**Brushless outrunner motor for heavy multirotors**

**Who needs it and why**
- Operators of survey and cargo multirotors, who fly daily and repair the aircraft in their own workshops.
- One motor sits on each arm and drives a propeller directly. A worn motor should go back into service, not into the bin.

**Ratings**
- 490 rpm per volt, within 5%; supply 11.1 to 29.6 V.
- 44 A and 1,300 W for 180 s.
- Torque 0.6 N m lasting, 0.84 N m in short bursts.
- Thrust 4 kgf, pulling away from the arm. Either direction of rotation.

**Size and mass**
- Body at most 68 mm across; the lead exit may reach 42 mm from the shaft's axis.
- At most 45 mm from arm to propeller seat.
- 258 g without leads.

**Must fit**
- Arm: flat pad, four M4 screws on a 30 mm circle, entering the motor by up to 6 mm. The pad has a 15 mm centre hole, open below.
- Propeller: 15 to 18 inch carbon, 4 mm bore, two M3 screws 12 mm apart, hub up to 7 mm thick.
- Controller: sensorless, three-phase, 60 A, at the end of 750 mm leads.

**Environment and handling**
- Outdoors, -20 to 40 °C, dust and light rain.
- A 100 N pull on a lead must not reach the winding.

**Repair**
- The operator's mechanics change bearings and rotor with hand tools, a heat gun and a small press, without unsoldering anything.

**Volume and making**
- 3,000 a year.
- We are an ordinary small-motor maker: moulding, presswork, machining, sheet metal, winding, grinding, heat treatment, bonding and finishing, with suppliers for castings, forgings, sintered parts, electronics, magnets, wire and bearings.

# The design

**What sets the size**

At 29.6 V and 490 rpm/V the rotor reaches 14,500 rpm unloaded. The speed constant also fixes the torque per ampere: 60/(2π × 495) = 0.0193 N m/A. The 0.84 N m burst therefore needs about 47 A once drag and saturation are taken off, which a 60 A controller can give.

For a given loading, torque goes with core diameter squared times length. I settle on a core 52 mm across and 12 mm long, and try both limits against it. At the full 45 mm height the core could be 17.5 long and 43 across. With the same bearing tube its teeth shrink to about 6 mm under the coils, and only five of the seven turns it needs fit. At the full 68 mm width the core is 59 across and 9.3 long. Iron then covers 18.6 mm of each turn, against 20 mm or more of end turn that makes no torque. With the 52 mm core the body comes out at 60.7 across and 39.5 high.

I use 12 teeth and 14 poles. Ten poles would lower the frequency, but each pole carries more flux, so the steel ring behind the magnets grows from 1.9 to about 2.7 mm and gains 17 g. With 14 poles the current alternates at 14,500/60 × 7 = 1.7 kHz. Eddy loss rises with the square of sheet thickness, so the sheets are 0.25 mm thick. That makes 46 a motor and 138,000 a year, which pays for a progressive die. They are bonded by their own varnish. The model names M270-35A for them, a 0.35 mm grade, which must change to a 0.25 mm one. Green epoxy then coats the stack's slots and end faces, 0.2 mm thick in the slots, because the wire's enamel should not lie on punched edges.

**Eight turns, in delta**

I estimate 93 µWb a tooth, or 1.7 T in a tooth 4.8 wide. Four coils of eight turns give 32 × 93 µWb × 0.966 × 7 × 0.955 = 0.0192 V s/rad in six-step drive, or about 495 rpm/V. In star, four turns would give about 570 and five about 460, so neither hits the target. Delta it is.

The wire is 18 AWG, 1.1 over its enamel, in one layer. At the slot root neighbouring coils clear each other by 0.06 mm, so nothing thicker goes in. Further out the gap widens to 4.6 mm, which leaves an air passage. A phase is 1.58 m of wire and 33 mΩ, so 22 mΩ between two leads.

At 44 A that is 44² × 0.022 = 43 W with the copper cold. Copper and core together store about 60 J/K, so without air they gain 0.7 K/s, or some 130 K in 180 s, and more as the copper's resistance rises and the core adds its own loss, still to be worked out. The motor has to breathe.

**Air in, rain out**

A cap with open spokes cools well, but rain falls through it onto the upper bearing. I close the deck and put seven ribs under it as a centrifugal fan. They are radial, so they work both ways round. Air enters by four 13 mm vents and three rim slots in the base, rises between the coils and leaves through side outlets in the cap's cone. The cap's hub covers the upper bearing.

**Carrying the thrust**

Thrust pulls the rotor off the arm. The propeller screws into the cap, so torque never passes through the shaft's press fit. From the cap, thrust goes to a flange on the shaft, down the shaft to an M3 end screw, and through retainer, collar and lower bearing into a step in the base.

The lower bearing is a 626, pressed in and locating the rotor. The upper is a 696, 19 mm away between middles, and its outer ring slides. Fixing both outer rings would need spacer and seats matched to hundredths. A wave washer preloads the pair with 20 N instead, and 0.1 mm of scatter changes that by only an eighth. A spacer between the inner rings takes the screw's clamp.

Tightened to 0.8 N m, the screw clamps with about 0.8/(0.2 × 0.003) = 1.3 kN. The worst place is the cap's seat under the shaft flange: 6.5 mm² after the chamfer, so 200 MPa if the press fit carries nothing. Aluminium 6061-T6 yields at about 275. When hot, the aluminium spacer outgrows the shaft and raises the clamp, so the press fit then has to carry its share. That share must be worked out before release; if it falls short, the flange needs a wider seat.

The lower bearing's seat is 0.015 mm tight. Aluminium outgrows steel by about 0.02 mm over 19 mm and 100 K, so the press fit is also wetted with retaining compound.

**Making the turned pieces**

At 3,000 a year I cut base and cap from 6061-T6 bar; a die-casting tool would still leave every seat to machine. The base's stator seat and upper bearing seat come from one chucking, and the lower seat is bored with the part held on the stator seat. The cap's spigot and shaft bore also share a chucking, since they set the 0.4 mm air gap.

The flux ring is mild steel turned from tube. It presses onto the spigot with 0.09 mm of interference, of which about 0.065 is left at -20 °C. Fourteen bought N48SH arcs slide in from the open end, stop in pockets in the cap and are glued. They bear outward on the ring, so speed does not pull them off. The shaft is 420 stainless, hardened and ground.

**Getting three leads out**

I could bring the six solid wire ends out of the motor and join them there, but stiff solid wire breaks where it flexes. So the three delta joints lie in the base cup under the coil ends, at both sides of the lead exit, bedded in epoxy on the base. A bed has at least 75 mm² on the base; 100 N over that is 1.3 MPa. Stranded leads leave through a silicone boot that snaps into a notch in the rim. The notch is open upward, so the boot can go down together with the wound core.

The leads are 16 AWG with thin insulation, 1.9 across. That is light and small, but it heats quickly: 750 mm is about 10 mΩ, so a lead makes some 19 W while it carries 44 A.

**Assembly and repair**

The stack is bonded, coated and wound, and its leads are soldered in free air. Bearings, spacer and wave washer go into the base. The core is glued on the tube, where a flat clocks it, and the joints are bedded through a vent. The bell is built and balanced separately, then lowered in a guide because the magnets pull hard. Collar, retainer and end screw follow from below.

For repair, the end screw comes out through the arm's centre hole with a 2 mm key, and the bell lifts off with its shaft. The upper bearing, washer and spacer lift out. With the motor off its arm, the lower bearing is warmed and driven down with a drift that passes the 11.8 mm step. No wire is touched. A burnt winding, though, means a new stator with its base, since core and joints are glued in. I accept that for stiffness and for the leads' strain relief.

**Check against the brief**

- Speed constant: about 495 rpm/V by estimate; to be tested, across the supply from 11.1 to 29.6 V.
- Torque: 0.6 N m lasting and 0.84 N m in bursts, with no margin on the burst; to be tested once the leads are thicker, since 0.6 N m alone takes at least 0.6/0.0193 = 31 A.
- 44 A and 1,300 W for 180 s: missed with the leads bundled in a closed arm, and to be tested with motor and leads in the propeller's wash. An arm pad more than 50 mm wide covers the vents and leaves air only the rim slots, so the motor must be tested that way too, at 40 °C. In a closed arm the leads could catch fire or stop the motor in flight: each carries current two-thirds of the time, so 44 A makes about 13 W in copper that stores 3.4 J/K, and without air it gains nearly 4 K/s. Before release they must get a thicker gauge, with room for it in boot, splices and beds, and pass 44 A for 180 s in such an arm at 40 °C. 12 AWG would gain about 0.6 K/s, or some 105 K in 180 s, and more as its resistance rises. But it is about 2.8 across, and the sleeves of the two joints that lie side by side clear each other by only 0.16 mm, so joints, beds and boot have to be laid out anew. The model doesn't have this change yet: it still shows the 16 AWG leads, with boot, splices and beds sized for them.
- Thrust of 4 kgf: met for strength when cold, but the load on the cap's seat when hot is still to be worked out; reaching it with each size of propeller is to be tested. It is 39 N; I size the parts for 44 N, and the clamp is 1.3 kN.
- Either direction: met; the ribs are radial, and swapping two leads reverses the motor.
- Size: met, at 60.7 across (limit 68), 39.5 to the propeller seat (45) and 36.5 from the axis to the boot's end (42).
- Mass: missed. The pieces add up to about 285 g, 10% over; the core is 98 g of it and the ring 41 g. The propeller plate and its screws account for 4 g. Core and ring carry the flux, so taking 27 g out of them would cost torque, and the burst has none to spare. Before release the buyer must say whether 285 g will do or the torque may come down, lasting as well as burst.
- Arm: met. The M4 threads are 5 mm long, a screw entering 6 mm stops 1 mm below the coils, and the 13.8 mm collar clears the 15 mm hole.
- Propeller: met. Under a 2.5 mm clamping plate, a 7 mm hub leaves each M3 x 14 screw 4.5 mm of thread.
- Controller and leads: three leads of 750 mm and no sensors, met but for the leads' gauge.
- Lead pull: not shown. The 1.3 MPa covers only the bond of bed to base; how far a splice gives in its rubber sleeve must be worked out, then tested at 100 N.
- Cold: the ring's fit holds at -20 °C; the rest is to be tested.
- Rain and dust: to be tested. Vents and side outlets are open, so varnish, epoxy and bearing shields must protect the inside.
- Repair: rotor and upper bearing come out with hand tools, but the bell goes back in a guide. The mechanics' small press must be shown to do that job, or the buyer asked whether a guide may be supplied. Freeing the lower bearing from its compound without overheating the winding is to be tested.
- Volume: the processes suit 3,000 a year.

design.py (build123d, millimetres) builds the pieces and their assembly, and ends with product, the parts list, where each made piece names the folder of its shop programs. Its other words: bodies: what moves as one, the first standing still; joins: how the copies of a body hold; joints: a tree, each at 0 in the pose drawn; flexible: thin and springy; cables: drawn only; order: each copy with the way it comes from, and how far; show: about six seconds of the product at work; stands: false if it is held, hung or bolted down; mounted: what a wall, door or bench holds; part_of: the larger machine; in_place: wound, tied or threaded where it sits; carries: the load of its use; yearly: how many are made in a year; spec: the ratings, loads, sizes and flows of such a product; drives: what moves each axis; tools: tool points with their payload.

FILE: design.py
"""Brushless outrunner for a heavy multirotor: 60.7 x 39.5, 12 teeth, 14 poles, 490 rpm a volt, 44 A.

Heights (_Z) are measured along the shaft from the mounting face; angles run round the shaft from the lead exit.
"""
from math import atan2, cos, degrees, dist, radians, sin, tan

from build123d import *


BODY_D, BODY_H = 60.7, 39.5
SHAFT_D = 6
LEAD_DIP = 20
BELL_ANGLE = LEAD_DIP
EDGE = 0.3  # broken edges and small lead-ins
LEAD_IN = 0.5
M3, M3_PITCH, M4, M4_PITCH = 3, 0.5, 4, 0.7
M3_CLEAR = 3.4

# Bearings (bore, outside, width, inner ring, shield) and what lies between them
LOWER_BEARING = (SHAFT_D, 19, 6, 10.2, 14.6)  # 626-2Z/C3
UPPER_BEARING = (SHAFT_D, 15, 5, 8.9, 12)  # 696-2Z/C3
SHIELD_SUNK = 0.3
SEAT_TIGHT = 0.015  # N7: the lower bearing is pressed against the end of its seat, and locates the rotor
SEAT_PLAY = 0.01  # H6, greased: the upper bearing's outer ring slides
LOWER_Z = 2.5
UPPER_Z = 22
# A wave washer under the upper outer ring preloads the pair back to back with 20 N, the same way as the thrust.
# It is 1.8 high when free, so 0.1 of scatter in the stack changes its push by an eighth.
WAVE_D, WAVE_BORE, WAVE_T, WAVE_H, WAVES, WAVE_N = 14.6, 12, 0.2, 1, 3, 20
WAVE_SEAT_D, WAVE_SEAT_T = 14.8, 0.2  # a steel shim keeps its crests off the aluminium
STEP_Z = UPPER_Z - WAVE_H - WAVE_SEAT_T
SPACER_Z = LOWER_Z + LOWER_BEARING[2]
SPACER_D, SPACER_BORE, SPACER_L = 8, 6.1, UPPER_Z - SPACER_Z  # takes the end screw's load from one inner ring to the other
GUIDE_D, GUIDE_T, GUIDE_SUNK = 11.2, 1, 1.5  # a rim that keeps the spacer in line for the shaft while the bell is off
SHIM_D, SHIM_T = 8, 0.5  # bears on the inner ring only; its thickness sets the bell's height

# Base
FACE_D, FACE_R, BASE_H = 52, 0.8, 9
RIM_D, RIM_BORE = 60.2, 57.8
FLOOR_T, PAD_D, PAD_T, CUP_SLOPE = 1.8, 38, 5, 30  # the pad gives the mounting screws their thread; they may enter 6
MOUNT_PCD, MOUNT_ANGLE = 30, 45  # 4 x M4 on a circle of 30, the pattern of multirotor arms of this class
VENTS, VENT_D, VENT_PCD = 4, 13, 36.5
SLOT_L, SLOT_W, SLOT_Z, SLOT_FLOOR = 28, 4.8, 4.6, 21  # SLOT_FLOOR: the slots reach in to this distance from the shaft
WINDOW_W, NOTCH_W = 10.6, 9.6  # the boot's window opens to the rim by a narrower notch, whose lips hold the boot down
PAD_FLAT = 17.6  # makes room for two joints side by side
SHOULDER_D, TUBE_D, TUBE_H = 22, 20.95, UPPER_Z + UPPER_BEARING[2]
TUBE_BORE, STEP_D, STEP_T = 17.5, 11.8, 1.5
TUBE_FLAT = 9.95  # clocks the laminations

# Stator core
TEETH, TOOTH_ANGLE = 12, 20
CORE_D, CORE_BORE, CORE_Z = 52, 21, 10.5
CORE_FLAT = TUBE_FLAT + 0.05
STACK, SHEET_T, SHEETS = 12, 0.25, 46  # with the bonding varnish the stack is 96% iron
SHEET_PITCH = (STACK - SHEET_T) / (SHEETS - 1)
TOOTH_W, TOOTH_ROOT, TOOTH_NECK, TIP_CORNER, OPENING, PUNCH_R = 4.8, 13.3, 24, 23.8, 2.9, 0.3  # the teeth's width lies under the coils
COAT, COAT_END = 0.2, 0.5  # green epoxy on the bonded stack: in the slots, and on both end faces
COAT_R = 0.6  # it rounds the corners of the slots and the punched edges, which keep 0.2 of it
COAT_BORE = SHOULDER_D + 0.6  # the bore, the seat on the shoulder and the faces toward the magnets are masked

# Winding: a capital tooth is wound one way, a small one the other. 32 turns a phase round 93 microweber, in delta,
# give 495 rpm a volt, beside the rated 490. A phase is 1.58 m of 18 AWG wire, 1.1 over its enamel: 22 milliohms between two joints.
PATTERN = "AabBCcaABbcC"
WIRE_D, WIRE_PITCH, TURNS, WIRE_BEND = 1.1, 1.25, 8, 1.1
END_SUNK, VARNISH = 0.25, 0.02  # the turns bear on the coat's flanks and rounded edges, in a film of varnish; their ends are half-round
LAYER = WIRE_D + VARNISH
# The links between coils lie on the coil ends in four tracks, rest on every coil that they pass, and are varnished down with them.
TRACKS, LINK_BEND = (17.9, 19.1, 20.3, 21.5), 3  # distance from the shaft where they cross a slot: each passes over the crown of one turn
# phase: joint at its start, first tooth of each pair of coils, joint at its end, and way round the stator and track of its three links
PHASES = {"A": (0, (1, 7), 1, ((-1, 2), (-1, 3), (-1, 1))),
          "B": (1, (3, 9), 2, ((1, 0), (1, 2), (1, 1))),
          "C": (2, (11, 5), 0, ((1, 2), (-1, 0), (-1, 3)))}

# The three delta joints lie in the cup under the coil ends, to both sides of the lead exit, bedded in epoxy on the base.
JOINT_ANGLE = 25  # they lie square to this radius
# joint: side of the lead exit, distance from the shaft, start of the splice along its own axis, angle of the slot that its two wires come down
JOINTS = ((1, 23, -1.7, 65), (1, 19.5, 0, 65), (-1, 23, -1.7, -55))
TAILS = ((6, 3), (7, 2))  # a joint's lower and upper wire: height of its knee under the slot, straight run to the splice
KNEES = (20, 21.4, 22.8, 24.2)  # from their tracks the wires fan out down the slot to these distances from the shaft, clear of the pad
SPLICE_D, SPLICE_L, SPLICE_DEPTH, SPLICE_PITCH, SLEEVE_T, SLEEVE_LAP = 2.7, 7, 3, 1.16, 0.3, 1
BED_FROM, BED_TO, BED_Z = -3, 6, 6.8  # the epoxy closes round the sleeves' necks, so that a pull on a lead ends in the base

# Leads and boot
LEAD_D, LEAD_PITCH, LEAD_DROOP = 1.9, 3.1, 5
LEAD_SHOWN = 30  # each lead runs on to 750 long and ends tinned, for the controller
LEAD_BEND = 3 * LEAD_D  # radius of the bend inside the cup
# the three steps of the boot, each from and to: distance from the shaft, width, thickness
BOOT_NOSE = [((26, 11.6, 5.8), (28.3, 11.6, 5.8)), ((28.3, 11.4, 5.3), (32.5, 11.2, 5.1)), ((32.5, 11, 4.6), (36.5, 9.4, 3.8))]
BOOT_R, BOOT_END = 1.2, BOOT_NOSE[-1][1][0]
BEAD_H, BEAD_W = 0.15, 0.4  # a fine bead runs round the end of the first two steps
GRIP_D, PLUG_TIGHT, PLUG_R = 1.7, 0.15, 0.6  # the holes grip the leads, and the plug is this much a side larger than its window
MOUTH_X, MOUTH_W, MOUTH_H = 27.6, 9.9, 2.2  # a slit behind the three holes lets the leads swing aside
APRON_W, APRON_T, APRON_Z = 14.4, 1.2, 8.6  # a flange inside the wall, from the floor up to this height: the wall lies in a groove between it and the head

# Flux ring and magnets
RING_Z, SEAM_Z = BASE_H + 0.5, 24.3
POLES, AIR_GAP, MAGNET_W, MAGNET_T, MAGNET_L = 14, 0.4, 9.5, 2, STACK
GLUE = 0.05
RING_BORE = CORE_D + 2 * (AIR_GAP + MAGNET_T + GLUE)  # the wall carries half a pole's flux at 2 tesla

# Cap
BAND_Z, DECK_Z, DECK_D = 26.8, 37, 54.6
SPIGOT_D, SPIGOT_BORE, FINGER_L = RING_BORE + 0.09, 54.5, 2  # pressed into the ring, and still tight at -20 C
POCKET_Z, POCKET_W = CORE_Z + MAGNET_L + GLUE, MAGNET_W + 0.2  # the magnets slide in from the open end and stop on these floors
SPIGOT_Z = POCKET_Z - FINGER_L
RELIEF_D, RELIEF_Z = 56, 24
CEILING_Z, HUB_D, HUB_Z = 31, 18, TUBE_H + SHIM_T  # the hub covers the upper bearing and throws rain off it
# The ribs are a centrifugal fan under the closed deck: all the air that leaves the side outlets has passed the winding.
RIBS, RIB_W, FAN_IN_D, FAN_OUT_D, FAN_R, DECK_T = 7, 1.6, 19, 52.4, 2.5, 1
OUTLET_Z, OUTLET_H, OUTLET_ANGLE = 30, 4.5, 13  # side outlets: the centres of their round ends lie this many degrees apart
OUTLET_END_D, OUTLET_END_R = 14, 31
SEAT_D, PROP_BORE, PROP_PCD, PROP_SCREWS = 20, 4, 12, 2  # direct-mount carbon propellers of 15 to 18 inches: a bore of 4 and two M3 screws 12 apart

# Shaft
JOURNAL_D, PRESS_D, PILOT_D, PILOT_L = SHAFT_D - 0.01, SHAFT_D + 0.02, PROP_BORE - 0.02, 9
FLANGE_D, FLANGE_T, FLANGE_Z = 7.2, 1.3, 38  # takes the thrust from the cap
FLANGE_SEAT_D = FLANGE_D + 0.3  # a clearance: only the bore centres the shaft
NECK_D, PILOT_NECK_D, NECK_W = 5.6, 3.6, 0.9  # run-outs for the grinding wheel
END_THREAD, END_DRILL, TAP_DRILL = 7, 9, M3 - M3_PITCH
CENTRE_D = 1.6  # for grinding between centres

# Shaft end
COLLAR_D, COLLAR_Z, COLLAR_R, COLLAR_BORE = 13.8, -0.3, 1, 6.03
COLLAR_NOSE_D, COLLAR_NOSE = 9.6, 0.3  # bears on the inner ring only
RETAINER_D, RETAINER_Z, RETAINER_T, RETAINER_R = 10, -1.2, 2.4, 0.6
COLLAR_SEAT_D = RETAINER_D + 0.1
END_ROOM_D, END_ROOM = 6.5, 0.5  # a recess in the retainer keeps it off the shaft's end, so that the screw clamps the inner rings
SHAFT_Z = RETAINER_Z + RETAINER_T
SHAFT_L = BODY_H + PILOT_L - SHAFT_Z
END_HEAD_D, END_HEAD_RIM, END_SCREW_L, END_KEY = 6, 0.2, 8, 2  # DIN 7991 M3x8, tightened to 0.8 N m

# Propeller plate: a hub up to 7 thick goes under it and leaves each screw 4.5 of thread; for 7 to 10, take M3x18
PLATE_T, PLATE_BORE, PROP_SCREW_L = 2.5, PROP_BORE + 0.1, 14  # even with no propeller the screws end inside the cap, 1 off the bearing
BUTTON_D, BUTTON_H, BUTTON_RIM, BUTTON_TOP, BUTTON_KEY = 5.7, 1.65, 0.25, 2.4, 2  # ISO 7380 M3

ON_FLOOR = (Align.CENTER, Align.CENTER, Align.MIN)
TOOTH_PITCH = 360 / TEETH
WALL_FOOT = RIM_BORE / 2 - (BASE_H - FLOOR_T) * tan(radians(CUP_SLOPE))


def turned(x, y, angle):
    """The point (x, y), turned about the shaft."""
    a = radians(angle)
    return x * cos(a) - y * sin(a), x * sin(a) + y * cos(a)


def corners(sketch, *points):
    """The corners of a sketch that lie nearest to the given points."""
    return [sketch.vertices().sort_by_distance((*p, 0))[0] for p in points]


def make_base():
    lower, upper = (LOWER_BEARING[1] - SEAT_TIGHT) / 2, (UPPER_BEARING[1] + SEAT_PLAY) / 2
    with BuildPart() as base:
        with BuildSketch(Plane.XZ) as half:
            Polygon(
                (lower, 0), (FACE_D / 2, 0), (RIM_D / 2, BASE_H), (RIM_BORE / 2, BASE_H), (WALL_FOOT, FLOOR_T), (PAD_D / 2, FLOOR_T), (PAD_D / 2, PAD_T),
                (SHOULDER_D / 2, PAD_T), (SHOULDER_D / 2, CORE_Z), (TUBE_D / 2, CORE_Z), (TUBE_D / 2, TUBE_H),
                (upper, TUBE_H), (upper, STEP_Z), (STEP_D / 2, STEP_Z), (STEP_D / 2, STEP_Z - STEP_T),
                (TUBE_BORE / 2, STEP_Z - STEP_T), (TUBE_BORE / 2, SPACER_Z), (lower, SPACER_Z), align=None)
            fillet(corners(half, (FACE_D / 2, 0)), FACE_R)
            chamfer(corners(half, (TUBE_D / 2, TUBE_H)), LEAD_IN)
            chamfer(corners(half, (lower, 0), (upper, TUBE_H)), EDGE)
        revolve(axis=Axis.Z)
        # Vents and mounting holes
        with BuildSketch():
            with PolarLocations(VENT_PCD / 2, VENTS):
                Circle(VENT_D / 2)
            with PolarLocations(MOUNT_PCD / 2, VENTS, MOUNT_ANGLE):
                Circle(M4 / 2)
        extrude(amount=PAD_T, mode=Mode.SUBTRACT)
        # Three rim slots
        for k in range(1, VENTS):
            with BuildSketch(Plane.YZ.rotated((0, 0, k * 360 / VENTS)).offset(SLOT_FLOOR)):
                with Locations((0, SLOT_Z)):
                    SlotOverall(SLOT_L, SLOT_W)
            extrude(amount=BODY_D / 2 - SLOT_FLOOR, mode=Mode.SUBTRACT)
        # The boot's window in the fourth place, with its notch and lead-ins
        with BuildSketch(Plane.YZ.offset(SLOT_FLOOR)):
            Polygon((0, SLOT_Z), (NOTCH_W / 2, SLOT_Z), (NOTCH_W / 2, BASE_H - LEAD_IN), (NOTCH_W / 2 + LEAD_IN, BASE_H), (0, BASE_H), align=None)
            mirror(about=Plane.YZ)
            with Locations((0, SLOT_Z)):
                Rectangle(WINDOW_W, SLOT_W)
        extrude(amount=BODY_D / 2 - SLOT_FLOOR, mode=Mode.SUBTRACT)
        # Flat on the pad, beside the two joints
        with BuildSketch(Plane.XY.offset(FLOOR_T).rotated((0, 0, JOINT_ANGLE))):
            Circle(PAD_D / 2 + EDGE)
            split(bisect_by=Plane.YZ.offset(PAD_FLAT))
        extrude(amount=PAD_T - FLOOR_T, mode=Mode.SUBTRACT)
        # Flat for the laminations
        with Locations(Rot(0, 0, TOOTH_ANGLE) * Pos(TUBE_FLAT, 0, CORE_Z)):
            Box(TUBE_D, TUBE_D, TUBE_H, align=(Align.MIN, Align.CENTER, Align.MIN), mode=Mode.SUBTRACT)
    return base.part


def slot_outline(coat=0):
    """A winding slot about +x, bare or inside its coat, from its root out past the tooth tips: x, y and the corner's radius."""
    angle, flank, root = TOOTH_PITCH / 2, -TOOTH_W / 2 - coat, TOOTH_ROOT + coat
    neck = TOOTH_NECK - coat * tan(radians(45 + angle / 2))
    half = [(CORE_D / 2 + 1, OPENING / 2 - coat, 0), (TIP_CORNER - coat, OPENING / 2 - coat, PUNCH_R),
            (*turned(neck, flank, angle), PUNCH_R), (*turned(root, flank, angle), PUNCH_R)]
    return [*half, (root / cos(radians(angle)), 0, PUNCH_R), *((x, -y, r) for x, y, r in reversed(half))]


def toothed(diameter, coat=0):
    """A disc less the winding slots."""
    outline = slot_outline(coat)
    with BuildSketch() as slot:
        Polygon(*(p[:2] for p in outline), align=None)
        fillet(corners(slot, *(p[:2] for p in outline if p[2])), COAT_R if coat else PUNCH_R)
    with BuildSketch() as disc:
        Circle(diameter / 2)
        with PolarLocations(0, TEETH, TOOTH_PITCH / 2):
            add(slot.sketch, mode=Mode.SUBTRACT)
    return disc.sketch


def make_lamination():
    teeth = toothed(CORE_D)
    with BuildSketch() as bore:
        Circle(CORE_BORE / 2)
        split(bisect_by=Plane.YZ.offset(CORE_FLAT), keep=Keep.BOTTOM)
    with BuildPart() as lamination:
        extrude(teeth - bore.sketch, amount=SHEET_T)
    return lamination.part


def make_core_coat():
    """The epoxy on the whole bonded stack, rounded over every edge that a wire passes. z = 0 is the stack's underside."""
    coated, bare = toothed(CORE_D, COAT), toothed(CORE_D + 1)
    with BuildPart() as coat:
        extrude(Pos(0, 0, -COAT_END) * coated, amount=STACK + 2 * COAT_END)
        fillet([e for e in coat.faces().filter_by(Plane.XY).edges() if e.geom_type == GeomType.LINE or e.radius < CORE_D / 4], COAT_END)
        Hole(COAT_BORE / 2)
        extrude(bare, amount=STACK, mode=Mode.SUBTRACT)
    return coat.part


def joint_place(joint):
    """A joint's own frame in the motor: z runs along the splice, from its lead toward its two wires."""
    side, radius, start, _ = JOINTS[joint]
    return Rot(0, 0, side * JOINT_ANGLE) * Pos(radius, side * start, SLOT_Z) * Rot(-side * 90, 0, 0)


def winding_path(phase):
    """One phase's wire from joint to joint, through two pairs of coils: its corners and their radii. z = 0 is the stack's underside."""
    start, pairs, end, links = PHASES[phase]
    off, half = VARNISH + WIRE_D / 2, radians(TOOTH_PITCH / 2)
    side, hop = TOOTH_W / 2 + COAT + off, STACK + COAT_END + off
    rows = [TOOTH_ROOT + COAT + off + k * WIRE_PITCH for k in range(TURNS + 1)]
    crossing = dist((0, -side), (WIRE_PITCH, side)) / 2  # each turn steps on to the next over the top of the tooth
    top, bottom = STACK - END_SUNK + crossing, END_SUNK - side

    def on(tooth, x, y, z, radius=WIRE_BEND):
        return (*turned(x, y, TOOTH_ANGLE + tooth * TOOTH_PITCH), z), radius

    def coil(tooth, places, y):
        turn = ((y, top, crossing), (y, bottom, side), (-y, bottom, side), (-y, top, crossing))
        return [on(tooth, x, *corner) for x in places for corner in turn][1:-1]

    def bridge(tooth, y, track):
        """From the root of a coil out to a track, lying on the tracks that it crosses."""
        return [on(tooth, x, y, top + 2 * LAYER) for x in (rows[0], (TRACKS[track] - side * sin(half)) / cos(half))]

    def tail(joint, track):
        """From the splice under the coil ends, and up the middle of a slot to a track."""
        upper = track == max(q[3][k][1] for q in PHASES.values() for k in (0, 2) if q[k] == joint)
        (knee, run), lift = TAILS[upper], (upper - 0.5) * SPLICE_PITCH
        straight = [(Pos(0, 0, lift - CORE_Z) * joint_place(joint) * Pos(0, 0, s)).position for s in (SPLICE_L - SPLICE_DEPTH, SPLICE_L + run)]
        rising = [(*turned(r[track], 0, JOINTS[joint][3]), z) for r, z in ((KNEES, knee - CORE_Z), (TRACKS, top + LAYER))]
        return [(tuple(p), WIRE_BEND) for p in straight + rising]

    def link(a, b, way, track):
        """Straight over each slot, with a slight bend on each coil."""
        first, last = (degrees(atan2(p[1], p[0])) for p, _ in (a, b))
        ahead = sorted((way * (TOOTH_ANGLE + tooth * TOOTH_PITCH - first) % 360, tooth) for tooth in range(TEETH))
        return [on(tooth, TRACKS[track] / cos(half), 0, top + LAYER, LINK_BEND) for angle, tooth in ahead if angle < way * (last - first) % 360]

    path = tail(start, links[0][1])
    for tooth, (way, track), (_, next_track) in zip(pairs, links, links[1:]):
        y, second = side if PATTERN[tooth].isupper() else -side, tooth - 1
        over = [on(tooth, rows[TURNS - 1], -y, hop), on(tooth if y < 0 else second, rows[TURNS], y, hop), on(second, rows[TURNS - 1], -y, hop)]
        pair = [*bridge(tooth, y, track)[::-1], *coil(tooth, rows[:TURNS], y), *over, *coil(second, rows[TURNS - 1::-1], -y), *bridge(second, y, next_track)]
        path += link(path[-1], pair[0], way, track) + pair
    last = tail(end, links[2][1])[::-1]
    return path + link(path[-1], last[0], *links[2]) + last


def winding(phase):
    points, radii = zip(*((Vector(p), r) for p, r in winding_path(phase)))
    with BuildPart() as wire:
        with BuildLine() as path:
            here = points[0]
            for before, corner, after, radius in zip(points, points[1:], points[2:], radii[1:]):
                a, b = (corner - before).normalized(), (after - corner).normalized()
                back = radius * tan(radians(a.get_angle(b)) / 2)
                if (corner - a * back - here).length > 0.001:
                    Line(here, corner - a * back)
                here = corner + b * back
                TangentArc(corner - a * back, here, tangent=a)
            Line(here, points[-1])
        with BuildSketch(Plane(origin=points[0], z_dir=points[1] - points[0])):
            Circle(WIRE_D / 2)
        sweep(path=path.wire())
    return wire.part


def make_winding_a():
    return winding("A")


def make_winding_b():
    return winding("B")


def make_winding_c():
    return winding("C")


def make_splice():
    with BuildPart() as splice:
        Cylinder(SPLICE_D / 2, SPLICE_L, align=ON_FLOOR)
        with Locations((0, 0, SPLICE_L)), GridLocations(0, SPLICE_PITCH, 1, 2):
            Hole(WIRE_D / 2 + 0.02, SPLICE_DEPTH)
        Cylinder(LEAD_D / 2 + 0.05, SPLICE_DEPTH, align=ON_FLOOR, mode=Mode.SUBTRACT)
    return splice.part


def sleeve_of(outside, bore, length):
    with BuildPart() as tube:
        with BuildSketch():
            Circle(outside / 2)
            Circle(bore / 2, mode=Mode.SUBTRACT)
        extrude(amount=length)
    return tube.part


def sleeve_inside():
    """As shrunk: down onto the lead, and over the splice."""
    return [(LEAD_D / 2, -2 * SLEEVE_LAP), (SPLICE_D / 2 + 0.02, -EDGE), (SPLICE_D / 2 + 0.02, SPLICE_L + SLEEVE_LAP)]


def make_joint_sleeve():
    with BuildPart() as sleeve:
        with BuildSketch(Plane.XZ):
            Polygon(*((r + SLEEVE_T, z) for r, z in sleeve_inside()), *reversed(sleeve_inside()), align=None)
        revolve(axis=Axis.Z)
    return sleeve.part


def cup_room(inset=0):
    """The cone inside the wall of the base, from the mounting face up to the rim."""
    rim = RIM_BORE / 2 - inset
    return Solid.make_cone(rim - BASE_H * tan(radians(CUP_SLOPE)), rim, BASE_H, Plane(origin=(0, 0, 0), x_dir=(-1, 0, 0), z_dir=(0, 0, 1)))


def joint_bed(side, inner):
    """Epoxy paste round the joints on one side of the lead exit, on the floor from the distance inner out to the wall. Heights as in the motor."""
    with BuildPart() as room:
        with BuildSketch(Plane.XZ):
            Polygon((0, -SPLICE_L), (LEAD_D / 2, -SPLICE_L), sleeve_inside()[0], *((r + SLEEVE_T, z) for r, z in sleeve_inside()), (0, SPLICE_L + SLEEVE_LAP), align=None)
        revolve(axis=Axis.Z)
    joints = [joint_place(k) * room.part for k, joint in enumerate(JOINTS) if joint[0] == side]
    with BuildPart() as bed:
        with BuildSketch(Plane.XY.offset(FLOOR_T)):
            with Locations(Rot(0, 0, side * JOINT_ANGLE) * Pos(inner, side * (BED_FROM + BED_TO) / 2)):
                Rectangle(RIM_D / 2 - inner, BED_TO - BED_FROM, align=(Align.MIN, Align.CENTER))
            with Locations((VENT_PCD / 2, 0)):
                Circle(VENT_D / 2, mode=Mode.SUBTRACT)
        extrude(amount=BED_Z - FLOOR_T)
        add(cup_room(), mode=Mode.INTERSECT)
        add(joints, mode=Mode.SUBTRACT)
    return bed.part


def make_double_joint_bed():
    return joint_bed(1, PAD_FLAT)


def make_single_joint_bed():
    return joint_bed(-1, JOINTS[2][1] - SPLICE_D)


def make_shim():
    return sleeve_of(SHIM_D, SHAFT_D, SHIM_T)


def make_wave_washer_seat():
    return sleeve_of(WAVE_SEAT_D, WAVE_BORE, WAVE_SEAT_T)


def make_wave_washer():
    """At its working height."""
    wave = (WAVE_H - WAVE_T) / 2
    rims = [Edge.make_spline([(*turned(d / 2, 0, a), wave + wave * cos(radians(WAVES * a))) for a in range(0, 360, 10)], periodic=True) for d in (WAVE_BORE, WAVE_D)]
    with BuildPart() as washer:
        extrude(Face.make_surface_from_curves(*rims), amount=WAVE_T, dir=(0, 0, 1))
    return washer.part


def base_flank():
    """The cone of the base, on which the boot's head seats."""
    return Solid.make_cone(FACE_D / 2, RIM_D / 2, BASE_H, Plane(origin=(0, 0, -SLOT_Z), x_dir=(-1, 0, 0), z_dir=(0, 0, 1)))


def boot_mouth():
    return Pos(SLOT_FLOOR, 0) * Box(MOUTH_X - SLOT_FLOOR, MOUTH_W, MOUTH_H, align=(Align.MIN, Align.CENTER, Align.CENTER), mode=Mode.PRIVATE)


def make_boot():
    """x is the distance from the shaft; the leads lie in z = 0."""
    mouth, wall, behind = boot_mouth(), Pos(0, 0, -SLOT_Z) * cup_room(), Pos(0, 0, -SLOT_Z) * cup_room(APRON_T)
    with BuildPart() as apron:
        with Locations((SLOT_FLOOR, 0, FLOOR_T - SLOT_Z)):
            Box(RIM_D / 2 - SLOT_FLOOR, APRON_W, APRON_Z - FLOOR_T, align=(Align.MIN, Align.CENTER, Align.MIN))
        add(wall, mode=Mode.INTERSECT)
    with BuildPart() as plug:
        with BuildSketch(Plane.YZ.offset(SLOT_FLOOR)):
            RectangleRounded(WINDOW_W + 2 * PLUG_TIGHT, SLOT_W + 2 * PLUG_TIGHT, PLUG_R)
            Rectangle(NOTCH_W, APRON_Z - SLOT_Z, align=(Align.CENTER, Align.MIN))
        extrude(amount=RIM_D / 2 - SLOT_FLOOR)
        add(base_flank(), mode=Mode.INTERSECT)
    with BuildPart() as boot:
        for step in BOOT_NOSE:
            for x, width, thickness in step:
                with BuildSketch(Plane.YZ.offset(x)):
                    RectangleRounded(width, thickness, BOOT_R)
            loft(ruled=True)
        for _, (x, width, thickness) in BOOT_NOSE[:-1]:
            with BuildSketch(Plane.YZ.offset(x)):
                RectangleRounded(width + 2 * BEAD_H, thickness + 2 * BEAD_H, BOOT_R + BEAD_H)
            extrude(amount=-BEAD_W)
        add(base_flank(), mode=Mode.SUBTRACT)
        add([plug.part, apron.part])
        add([behind, mouth], mode=Mode.SUBTRACT)
        with Locations(Plane.YZ.offset(BOOT_END)), GridLocations(LEAD_PITCH, 0, 3, 1):
            CounterSinkHole(GRIP_D / 2, GRIP_D / 2 + EDGE, BOOT_END - SLOT_FLOOR, 90)
    return boot.part


def inner_ring(bearing):
    bore, _, width, inner, _ = bearing
    return sleeve_of(inner, bore, width)


def outer_ring(bearing):
    """The outer ring, with balls and shields as one."""
    _, outside, width, inner, shield = bearing
    with BuildPart() as ring:
        Cylinder(outside / 2, width, align=ON_FLOOR)
        Hole(inner / 2 + 0.05)
        with Locations((0, 0, 0), (0, 0, width - SHIELD_SUNK)):
            Cylinder(shield / 2, SHIELD_SUNK, align=ON_FLOOR, mode=Mode.SUBTRACT)
    return ring.part


def make_lower_bearing_inner():
    return inner_ring(LOWER_BEARING)


def make_lower_bearing_outer():
    return outer_ring(LOWER_BEARING)


def make_upper_bearing_inner():
    return inner_ring(UPPER_BEARING)


def make_upper_bearing_outer():
    return outer_ring(UPPER_BEARING)


def make_spacer():
    with BuildPart() as spacer:
        add(sleeve_of(SPACER_D, SPACER_BORE, SPACER_L))
        chamfer(spacer.edges().filter_by(GeomType.CIRCLE).group_by(SortBy.RADIUS)[0], EDGE)
        with BuildSketch(Plane.XY.offset(SPACER_L - GUIDE_SUNK)):
            Circle(GUIDE_D / 2)
            Circle(SPACER_D / 2, mode=Mode.SUBTRACT)
        extrude(amount=-GUIDE_T)
        chamfer(spacer.edges().filter_by(GeomType.CIRCLE).group_by(SortBy.RADIUS)[-1], EDGE)
    return spacer.part


def make_flux_ring():
    with BuildPart() as ring:
        add(sleeve_of(BODY_D, RING_BORE, SEAM_Z - RING_Z))
        chamfer(ring.edges().filter_by(GeomType.CIRCLE), EDGE)
    return ring.part


def make_magnet():
    """An arc about the shaft, on +x, with parallel sides."""
    with BuildPart() as magnet:
        with BuildSketch():
            Circle(RING_BORE / 2 - GLUE)
            Circle(CORE_D / 2 + AIR_GAP, mode=Mode.SUBTRACT)
            Rectangle(RING_BORE, MAGNET_W, align=(Align.MIN, Align.CENTER), mode=Mode.INTERSECT)
        extrude(amount=MAGNET_L)
        chamfer(magnet.edges().filter_by(Axis.Z), EDGE)
    return magnet.part


def fan_window():
    """The passage between two ribs, about +x."""
    with BuildSketch() as window:
        Circle(FAN_OUT_D / 2)
        Circle(FAN_IN_D / 2, mode=Mode.SUBTRACT)
        apex = RIB_W / 2 / sin(radians(180 / RIBS))
        with Locations((apex, 0)):
            Polygon((0, 0), turned(BODY_D, 0, -180 / RIBS), turned(BODY_D, 0, 180 / RIBS), align=None, mode=Mode.INTERSECT)
        fillet(window.vertices(), FAN_R)
    return window.sketch


def fan_outlet():
    with BuildSketch() as outlet:
        with BuildLine(mode=Mode.PRIVATE):
            arc = CenterArc((0, 0), OUTLET_END_R, -OUTLET_ANGLE / 2, OUTLET_ANGLE)
        SlotArc(arc, OUTLET_END_D)
    return outlet.sketch


def make_cap():
    """Heights as in the motor."""
    deck, seat = DECK_D / 2, FLANGE_SEAT_D / 2
    with BuildPart() as cap:
        with BuildSketch(Plane.XZ) as half:
            Polygon(
                (SPIGOT_BORE / 2, SPIGOT_Z), (SPIGOT_D / 2, SPIGOT_Z), (SPIGOT_D / 2, SEAM_Z), (BODY_D / 2, SEAM_Z), (BODY_D / 2, BAND_Z),
                (deck, DECK_Z), (SEAT_D / 2, DECK_Z), (SEAT_D / 2, BODY_H), (seat, BODY_H), (seat, FLANGE_Z), (SHAFT_D / 2, FLANGE_Z),
                (SHAFT_D / 2, HUB_Z), (HUB_D / 2, HUB_Z), (HUB_D / 2, CEILING_Z), (SPIGOT_BORE / 2, CEILING_Z), (SPIGOT_BORE / 2, HUB_Z),
                (RELIEF_D / 2, HUB_Z), (RELIEF_D / 2, BAND_Z), (SPIGOT_BORE / 2, RELIEF_Z), align=None)
            fillet(corners(half, (deck, DECK_Z)), FACE_R)
            chamfer(corners(half, (SPIGOT_D / 2, SPIGOT_Z), (SEAT_D / 2, BODY_H)), LEAD_IN)
            chamfer(corners(half, (BODY_D / 2, SEAM_Z), (SHAFT_D / 2, FLANGE_Z), (seat, BODY_H)), EDGE)
        revolve(axis=Axis.Z)
        # Fan passages under the deck
        with BuildSketch(Plane.XY.offset(CEILING_Z)):
            with PolarLocations(0, RIBS):
                add(fan_window())
        extrude(amount=DECK_Z - DECK_T - CEILING_Z, mode=Mode.SUBTRACT)
        # Propeller screws, tapped through the hub
        with Locations((0, 0, BODY_H)), PolarLocations(PROP_PCD / 2, PROP_SCREWS):
            Hole(M3 / 2)
        # An outlet in the side wall of each passage
        with BuildSketch(Plane.XY.offset(OUTLET_Z)):
            with PolarLocations(0, RIBS):
                add(fan_outlet())
        extrude(amount=OUTLET_H, mode=Mode.SUBTRACT)
        # Magnet pockets with lead-ins: the fingers left between them space the poles and carry the torque
        with BuildSketch(Plane.YZ.offset(RING_BORE / 2), mode=Mode.PRIVATE) as section:
            Polygon((0, SPIGOT_Z), (POCKET_W / 2 + LEAD_IN, SPIGOT_Z), (POCKET_W / 2, SPIGOT_Z + LEAD_IN), (POCKET_W / 2, POCKET_Z), (0, POCKET_Z), align=None)
            mirror(about=Plane.YZ)
        pocket = extrude(section.sketch, MAGNET_T, both=True, mode=Mode.PRIVATE)
        with PolarLocations(0, POLES):
            add(pocket, mode=Mode.SUBTRACT)
    return cap.part


def make_shaft():
    hub, flange = HUB_Z - SHAFT_Z, FLANGE_Z - SHAFT_Z
    top, tip = flange + FLANGE_T, TAP_DRILL / 2 / tan(radians(59))
    with BuildPart() as shaft:
        with BuildSketch(Plane.XZ) as half:
            Polygon(
                (M3 / 2, 0), (JOURNAL_D / 2, 0), (JOURNAL_D / 2, hub), (PRESS_D / 2, hub + LEAD_IN), (PRESS_D / 2, flange - NECK_W),
                (NECK_D / 2, flange - NECK_W), (NECK_D / 2, flange), (FLANGE_D / 2, flange), (FLANGE_D / 2, top), (PILOT_NECK_D / 2, top),
                (PILOT_NECK_D / 2, top + NECK_W), (PILOT_D / 2, top + NECK_W), (PILOT_D / 2, SHAFT_L), (CENTRE_D / 2, SHAFT_L), (0, SHAFT_L - CENTRE_D / 2),
                (0, END_DRILL + tip), (TAP_DRILL / 2, END_DRILL), (TAP_DRILL / 2, END_THREAD), (M3 / 2, END_THREAD), align=None)
            chamfer(corners(half, (JOURNAL_D / 2, 0)), EDGE)
            chamfer(corners(half, (PILOT_D / 2, SHAFT_L)), LEAD_IN)
        revolve(axis=Axis.Z)
    return shaft.part


def make_collar():
    height, seat = LOWER_Z - COLLAR_Z, RETAINER_Z + RETAINER_T - COLLAR_Z
    with BuildPart() as collar:
        with BuildSketch(Plane.XZ) as half:
            Polygon(
                (COLLAR_SEAT_D / 2, 0), (COLLAR_D / 2, 0), (COLLAR_D / 2, height - COLLAR_NOSE), (COLLAR_NOSE_D / 2, height - COLLAR_NOSE),
                (COLLAR_NOSE_D / 2, height), (COLLAR_BORE / 2, height), (COLLAR_BORE / 2, seat), (COLLAR_SEAT_D / 2, seat), align=None)
            fillet(corners(half, (COLLAR_D / 2, 0)), COLLAR_R)
            chamfer(corners(half, (COLLAR_SEAT_D / 2, 0), (COLLAR_BORE / 2, height)), EDGE)
        revolve(axis=Axis.Z)
    return collar.part


def make_retainer():
    cone = END_HEAD_RIM + (END_HEAD_D - M3_CLEAR) / 2
    with BuildPart() as retainer:
        with BuildSketch(Plane.XZ) as half:
            Polygon((END_HEAD_D / 2 + END_HEAD_RIM, 0), (RETAINER_D / 2, 0), (RETAINER_D / 2, RETAINER_T), (END_ROOM_D / 2, RETAINER_T),
                    (END_ROOM_D / 2, RETAINER_T - END_ROOM), (M3_CLEAR / 2, RETAINER_T - END_ROOM), (M3_CLEAR / 2, cone), align=None)
            fillet(corners(half, (RETAINER_D / 2, 0)), RETAINER_R)
            chamfer(corners(half, (RETAINER_D / 2, RETAINER_T)), EDGE)
        revolve(axis=Axis.Z)
    return retainer.part


def make_end_screw():
    with BuildPart() as screw:
        with BuildSketch(Plane.XZ) as half:
            Polygon((0, 0), (END_HEAD_D / 2, 0), (END_HEAD_D / 2, -END_HEAD_RIM), (M3 / 2, -END_HEAD_RIM - (END_HEAD_D - M3) / 2),
                    (M3 / 2, -END_SCREW_L), (0, -END_SCREW_L), align=None)
            chamfer(corners(half, (M3 / 2, -END_SCREW_L)), EDGE)
        revolve(axis=Axis.Z)
        with BuildSketch():
            RegularPolygon(END_KEY / 2, 6, major_radius=False)
        extrude(amount=-0.6 * END_KEY, mode=Mode.SUBTRACT)
    return screw.part


def make_propeller_plate():
    with BuildPart() as plate:
        Cylinder(SEAT_D / 2, PLATE_T, align=ON_FLOOR)
        Hole(PLATE_BORE / 2)
        chamfer(plate.edges().filter_by(GeomType.CIRCLE), EDGE)
        with PolarLocations(PROP_PCD / 2, PROP_SCREWS):
            Hole(M3_CLEAR / 2)
    return plate.part


def make_propeller_screw():
    with BuildPart() as screw:
        with BuildSketch(Plane.XZ) as half:
            with BuildLine():
                Polyline((BUTTON_TOP / 2, BUTTON_H), (0, BUTTON_H), (0, -PROP_SCREW_L), (M3 / 2, -PROP_SCREW_L), (M3 / 2, 0), (BUTTON_D / 2, 0), (BUTTON_D / 2, BUTTON_RIM))
                RadiusArc((BUTTON_TOP / 2, BUTTON_H), (BUTTON_D / 2, BUTTON_RIM), M3)
            make_face()
            chamfer(corners(half, (M3 / 2, -PROP_SCREW_L)), EDGE)
        revolve(axis=Axis.Z)
        with BuildSketch(Plane.XY.offset(BUTTON_H)):
            RegularPolygon(BUTTON_KEY / 2, 6, major_radius=False)
        extrude(amount=-0.6 * BUTTON_KEY, mode=Mode.SUBTRACT)
    return screw.part


MOTOR = Location((0, 0, BODY_D / 2), (-90, 0, 0)) * Rot(0, 0, 180 - LEAD_DIP)


def at(z, angle=0, radius=0):
    return MOTOR * Rot(0, 0, angle) * Pos(radius, 0, z)


def point(x, y, z):
    return [round(v, 3) for v in (MOTOR * Pos(x, y, z)).position]


def heading(x, y, z):
    return [round(a - b, 3) for a, b in zip(point(x, y, z), point(0, 0, 0))]


def lead(joint):
    """A lead: out of its splice, round one level bend into its hole in the boot, and away."""
    side, radius, _, _ = JOINTS[joint]
    lane, swing, away = (1 - joint) * LEAD_PITCH, radians(90 - JOINT_ANGLE), turned(1, 0, -LEAD_DROOP)
    straight = (radius - (abs(lane) + LEAD_BEND * (1 - cos(swing))) * cos(swing)) / sin(swing) + LEAD_BEND * sin(swing)
    way = [(tuple((joint_place(joint) * Pos(0, 0, SPLICE_DEPTH)).position), (cos(swing), -side * sin(swing), 0)),
           *(((straight - LEAD_BEND * sin(a), lane + side * LEAD_BEND * (1 - cos(a)), SLOT_Z), (cos(a), -side * sin(a), 0)) for a in (swing, swing / 2, 0)),
           ((BOOT_END, lane, SLOT_Z), (1, 0, 0)), ((BOOT_END + LEAD_SHOWN * away[0], lane + LEAD_SHOWN * away[1], SLOT_Z), (*away, 0))]
    return {"d": LEAD_D, "finish": "black rubber", "through": [["stator", point(*p), heading(*d)] for p, d in way]}


if __name__ == "__main__":
    lamination, magnet, splice, sleeve, screw = make_lamination(), make_magnet(), make_splice(), make_joint_sleeve(), make_propeller_screw()
    assembly = Compound(children=[
        at(0) * make_base(),  # Base-1
        *[at(CORE_Z + k * SHEET_PITCH, TOOTH_ANGLE) * lamination for k in range(SHEETS)],  # Lamination
        at(CORE_Z, TOOTH_ANGLE) * make_core_coat(),  # Core coat-1
        at(CORE_Z) * make_winding_a(),  # Winding A-1
        at(CORE_Z) * make_winding_b(),  # Winding B-1
        at(CORE_Z) * make_winding_c(),  # Winding C-1
        *[MOTOR * joint_place(k) * splice for k in range(len(JOINTS))],  # Splice
        *[MOTOR * joint_place(k) * sleeve for k in range(len(JOINTS))],  # Joint sleeve
        at(0) * make_double_joint_bed(),  # Double joint bed-1
        at(0) * make_single_joint_bed(),  # Single joint bed-1
        at(SLOT_Z) * make_boot(),  # Boot-1
        at(LOWER_Z) * make_lower_bearing_outer(),  # Lower bearing outer-1
        at(LOWER_Z) * make_lower_bearing_inner(),  # Lower bearing inner-1
        at(UPPER_Z) * make_upper_bearing_outer(),  # Upper bearing outer-1
        at(UPPER_Z) * make_upper_bearing_inner(),  # Upper bearing inner-1
        at(STEP_Z) * make_wave_washer_seat(),  # Wave washer seat-1
        at(STEP_Z + WAVE_SEAT_T) * make_wave_washer(),  # Wave washer-1
        at(SPACER_Z) * make_spacer(),  # Spacer-1
        at(TUBE_H) * make_shim(),  # Shim-1
        at(SHAFT_Z) * make_shaft(),  # Shaft-1
        at(0, BELL_ANGLE) * make_cap(),  # Cap-1
        at(RING_Z) * make_flux_ring(),  # Flux ring-1
        *[at(CORE_Z, BELL_ANGLE + k * 360 / POLES) * magnet for k in range(0, POLES, 2)],  # North magnet
        *[at(CORE_Z, BELL_ANGLE + k * 360 / POLES) * magnet for k in range(1, POLES, 2)],  # South magnet
        at(COLLAR_Z) * make_collar(),  # Collar-1
        at(RETAINER_Z) * make_retainer(),  # Retainer-1
        at(RETAINER_Z, LEAD_DIP + 90) * Rot(180, 0, 0) * make_end_screw(),  # End screw-1
        at(BODY_H, BELL_ANGLE) * make_propeller_plate(),  # Propeller plate-1
        *[at(BODY_H + PLATE_T, BELL_ANGLE + k * 360 / PROP_SCREWS, PROP_PCD / 2) * screw for k in range(PROP_SCREWS)],  # Propeller screw
    ])


def copies(name, count):
    return [f"{name}-{k + 1}" for k in range(count)]


def thread(d, pitch, start, end, male=False):
    return {"male": male, "d": d, "pitch": pitch, "from": list(start), "to": list(end)}


UP, DOWN = heading(0, 0, 1), heading(0, 0, -1)
LAMINATIONS, SCREWS = copies("Lamination", SHEETS), copies("Propeller screw", PROP_SCREWS)
SPLICES, SLEEVES = copies("Splice", len(PHASES)), copies("Joint sleeve", len(PHASES))
MAGNETS = [f"{('North', 'South')[k % 2]} magnet-{k // 2 + 1}" for k in range(POLES)]
ALUMINIUM, ANODISED = "aluminium 6061-T6", "black anodised"
ARC = f"NdFeB arc magnet N48SH {MAGNET_W} x {MAGNET_L} x {MAGNET_T}, nickel plated"
BEDS, PASTE = ["Double joint bed-1", "Single joint bed-1"], "epoxy potting resin, black, non-sag, 180 C"

product = {
    "name": "Brushless outrunner drone motor, 60.7 x 39.5, 490 KV",
    "yearly": 3000,
    "part_of": "multirotor aircraft",
    "pieces": {
        "Base": {"folder": "base", "material": ALUMINIUM, "finish": ANODISED},
        "Lamination": {"folder": "lamination", "material": "electrical steel M270-35A", "finish": "steel"},
        # The bonded stack is heated, dipped once in the fluidised powder, cured, and tested for pinholes at 1000 V
        "Core coat": {"bought": "epoxy insulating resin powder, green, class H", "material": "epoxy resin", "finish": "#4f8a35 plastic", "grams": 3},
        **{f"Winding {p}": {"folder": f"winding_{p.lower()}", "material": "copper", "finish": "copper", "flexible": True} for p in PHASES},
        "Splice": {"bought": f"butt splice {SPLICE_D} x {SPLICE_L}, tinned copper, solder filled, 50 A", "material": "copper", "finish": "tin", "grams": 0.2},
        "Joint sleeve": {"bought": "heat-shrink tube 3.2/1.6 x 10, thin-wall FKM, 200 C", "material": "rubber", "finish": "black rubber", "grams": 0.05},
        "Double joint bed": {"bought": f"{PASTE}, 0.3 g", "material": "epoxy resin", "finish": "black plastic", "grams": 0.3},
        "Single joint bed": {"bought": f"{PASTE}, 0.2 g", "material": "epoxy resin", "finish": "black plastic", "grams": 0.2},
        "Boot": {"folder": "boot", "material": "silicone", "finish": "black rubber"},
        "Lower bearing outer": {"bought": "BEARING 626", "grams": 5.9},
        "Lower bearing inner": {"bought": "BEARING 626", "grams": 2.2},
        "Upper bearing outer": {"bought": "BEARING 696", "grams": 2.7},
        "Upper bearing inner": {"bought": "BEARING 696", "grams": 1.1},
        "Wave washer": {"bought": f"wave spring washer for bearing 696, {WAVE_D} x {WAVE_BORE} x {WAVE_T}, {WAVE_N} N", "material": "spring steel",
                        "finish": "bright steel", "grams": 0.09, "flexible": True},
        "Wave washer seat": {"bought": f"precision shim {WAVE_BORE} x {WAVE_SEAT_D} x {WAVE_SEAT_T}, stainless", "material": "stainless steel", "finish": "stainless steel", "grams": 0.09},
        "Spacer": {"folder": "spacer", "material": ALUMINIUM, "finish": "aluminium"},
        "Shim": {"bought": f"precision shim {SHAFT_D} x {SHIM_D} x {SHIM_T}, stainless", "material": "stainless steel", "finish": "stainless steel", "grams": 0.09},
        "Shaft": {"folder": "shaft", "material": "stainless steel 420", "finish": "stainless steel"},
        "Cap": {"folder": "cap", "material": ALUMINIUM, "finish": ANODISED},
        "Flux ring": {"folder": "flux_ring", "material": "mild steel S235", "finish": "black paint"},
        "North magnet": {"bought": f"{ARC}, north inside, with a red dot on one end", "material": "neodymium", "finish": "nickel", "grams": 1.71},
        "South magnet": {"bought": f"{ARC}, south inside", "material": "neodymium", "finish": "nickel", "grams": 1.71},
        "Collar": {"folder": "collar", "material": "stainless steel 303", "finish": "stainless steel"},
        "Retainer": {"folder": "retainer", "material": ALUMINIUM, "finish": ANODISED},
        "End screw": {"bought": "DIN 7991 M3x8 countersunk socket screw 10.9, yellow zinc, with thread locker", "material": "steel", "finish": "bronze", "grams": 0.5,
                      "threads": [thread(M3, M3_PITCH, (0, 0, -END_HEAD_RIM - (END_HEAD_D - M3) / 2), (0, 0, -END_SCREW_L), male=True)]},
        "Propeller plate": {"folder": "propeller_plate", "material": ALUMINIUM, "finish": ANODISED},
        "Propeller screw": {"bought": f"ISO7380 M3x{PROP_SCREW_L}"},  # class 10.9, with thread locker, tightened to 0.8 N m
    },
    "bodies": {
        "stator": ["Base-1"],
        "rotor": ["Cap-1", "Shaft-1", "Flux ring-1", *MAGNETS, "Shim-1", "Upper bearing inner-1", "Spacer-1", "Lower bearing inner-1",
                  "Collar-1", "Retainer-1", "End screw-1", "Propeller plate-1", *SCREWS],
    },
    # Thrust runs from the cap to the shaft's flange, and by end screw, retainer, collar and lower bearing into the step of the base.
    "joins": [
        *[[a, b, "glue"] for a, b in zip(LAMINATIONS, LAMINATIONS[1:])],
        *[[sheet, "Base-1", "glue"] for sheet in LAMINATIONS],
        *[[sheet, "Core coat-1", "glue"] for sheet in (LAMINATIONS[0], LAMINATIONS[-1])],
        # The varnish bonds the turns to the coat, and each link to the coil ends that it lies on
        *[[f"Winding {p}-1", "Core coat-1", "glue"] for p in PHASES],
        *[[f"Winding {p}-1", f"Winding {q}-1", "glue"] for p, q in ("AB", "BC", "CA")],
        *[[f"Winding {p}-1", SPLICES[joint], "solder"] for p, (start, _, end, _) in PHASES.items() for joint in (start, end)],
        *[[a, b, "glue"] for a, b in zip(SLEEVES, SPLICES)],  # shrunk on, then varnished over
        # Each bed has 75 mm2 or more on the base, good for a pull of 150 N on its leads
        *[[sleeve, BEDS[side < 0], "glue"] for sleeve, (side, *_) in zip(SLEEVES, JOINTS)],
        *[[bed, "Base-1", "glue"] for bed in BEDS],
        # The boot snaps under the lips of its notch, with a bead of RTV silicone in its groove
        ["Boot-1", "Base-1", "snap"],
        ["Boot-1", "Base-1", "glue"],
        # Each press fit is also wetted with retaining compound, which holds it when the aluminium is hot
        ["Lower bearing outer-1", "Base-1", "press"],
        ["Shaft-1", "Cap-1", "press"],
        ["Flux ring-1", "Cap-1", "press"],
        *[[m, holder, "glue"] for m in MAGNETS for holder in ("Flux ring-1", "Cap-1")],
    ],
    "joints": [{"name": "rotor", "type": "hinge", "on": "stator", "moves": "rotor", "at": point(0, 0, CORE_Z + STACK / 2), "axis": UP}],
    # 0.0193 N m an ampere, less drag and saturation: 0.6 N m lasting, 0.78 at 44 A for 180 s, 0.84 in bursts of 47 A; 14,500 rpm unloaded on 29.6 V
    "drives": [{"joint": "rotor", "by": ["Winding A-1", MAGNETS[0]], "rated": 0.6, "peak": 0.84, "speed": 87000}],
    "tools": [{"on": "Cap-1", "at": point(0, 0, BODY_H), "payload_kg": 4}],
    # Supply: one rail, 11.1 to 29.6 V and 44 A for 180 s, from the aircraft's sensorless 60 A controller, which limits the current and stops the motor.
    # Lead 1 feeds the end of C and the start of A, lead 2 the end of A and the start of B, lead 3 the end of B and the start of C (delta).
    # There is no brake, encoder, sensor or board.
    "cables": [lead(joint) for joint in range(len(JOINTS))],
    "order": [
        {"put": ["Base-1"]},
        {"put": ["Lower bearing outer-1", "Lower bearing inner-1"], "from": DOWN, "travel": 12},
        {"put": ["Spacer-1"], "from": UP, "travel": 25},
        {"put": ["Wave washer seat-1"], "from": UP, "travel": 9},
        {"put": ["Wave washer-1"], "from": UP, "travel": 9},
        {"put": ["Upper bearing outer-1", "Upper bearing inner-1"], "from": UP, "travel": 8},
        {"group": "wound core", "steps": [
            {"put": LAMINATIONS[:1]},
            *[{"put": [sheet], "from": UP, "travel": 5} for sheet in LAMINATIONS[1:]],
            {"put": ["Core coat-1"], "in_place": "poured"},
            *[{"put": [f"Winding {p}-1"], "in_place": "wound"} for p in PHASES],
            # The leads' inner 25 mm are pushed through the boot and the sleeves. Then each joint is soldered and sleeved
            # in free air under the core, where iron and heat gun reach it, and the winding is varnished and tested.
            *[{"put": [piece], "from": heading(*turned(0, -side, side * JOINT_ANGLE), 0), "travel": 11}
              for (side, *_), *pieces in zip(JOINTS, SPLICES, SLEEVES) for piece in pieces]]},
        # One stroke: the boot, on its leads, follows the wall down into its notch as the core goes down the tube
        {"put": ["Boot-1"], "from": heading(sin(radians(CUP_SLOPE)), 0, cos(radians(CUP_SLOPE))), "travel": 10},
        {"put": ["@wound core"], "from": UP, "travel": 26},
        *[{"put": [bed], "in_place": "poured"} for bed in BEDS],  # by a needle through the vent at the lead exit
        {"group": "bell", "steps": [
            {"put": ["Cap-1"]},
            {"put": ["Shaft-1"], "from": UP, "travel": 42},
            {"put": ["Flux ring-1"], "from": DOWN, "travel": 28},
            # A comb pushes all the magnets straight in, and a pole sensor checks their order before the glue cures
            {"put": MAGNETS, "from": DOWN, "travel": 16},
            # The bell is now balanced with a dab of filled epoxy, and grease keeps the shim on the shaft
            {"put": ["Shim-1"], "from": DOWN, "travel": 34}]},
        {"put": ["@bell"], "from": UP, "travel": 34},  # in a guide: the magnets pull hard
        {"put": ["Collar-1"], "from": DOWN, "travel": 8},
        {"put": ["Retainer-1"], "from": DOWN, "travel": 8},
        {"put": ["End screw-1"], "from": DOWN, "travel": 12},  # draws the wave washer down to its working height
        {"put": ["Propeller plate-1"], "from": UP, "travel": 10},
        {"put": SCREWS, "from": UP, "travel": 18},
    ],
    "show": [{"move": {"rotor": 360}, "seconds": 2}, {"move": {"rotor": 2160}, "seconds": 3, "steady": True}, {"move": {"rotor": 2340}, "seconds": 1}],
    "carries": [{"on": ["Cap-1"], "newtons": 44, "way": UP}],
    "stands": False,
    "mounted": ["Base-1"],  # the arm brings its four M4 screws, and has a hole of 15 for the turning collar and the end screw's key
    # 258 g is the rated mass without leads; the propeller plate and its screws add 4 g
    "spec": {"grams": 258, "volts": 29.6, "watts": 1300, "mates": [["Base-1", f"PCD {MOUNT_PCD}"], ["Cap-1", f"PCD {PROP_PCD}"]], "size": [None, None, BODY_D],
             "loads": [{"joint": "rotor", "newton_metres": 0.84}]},
}
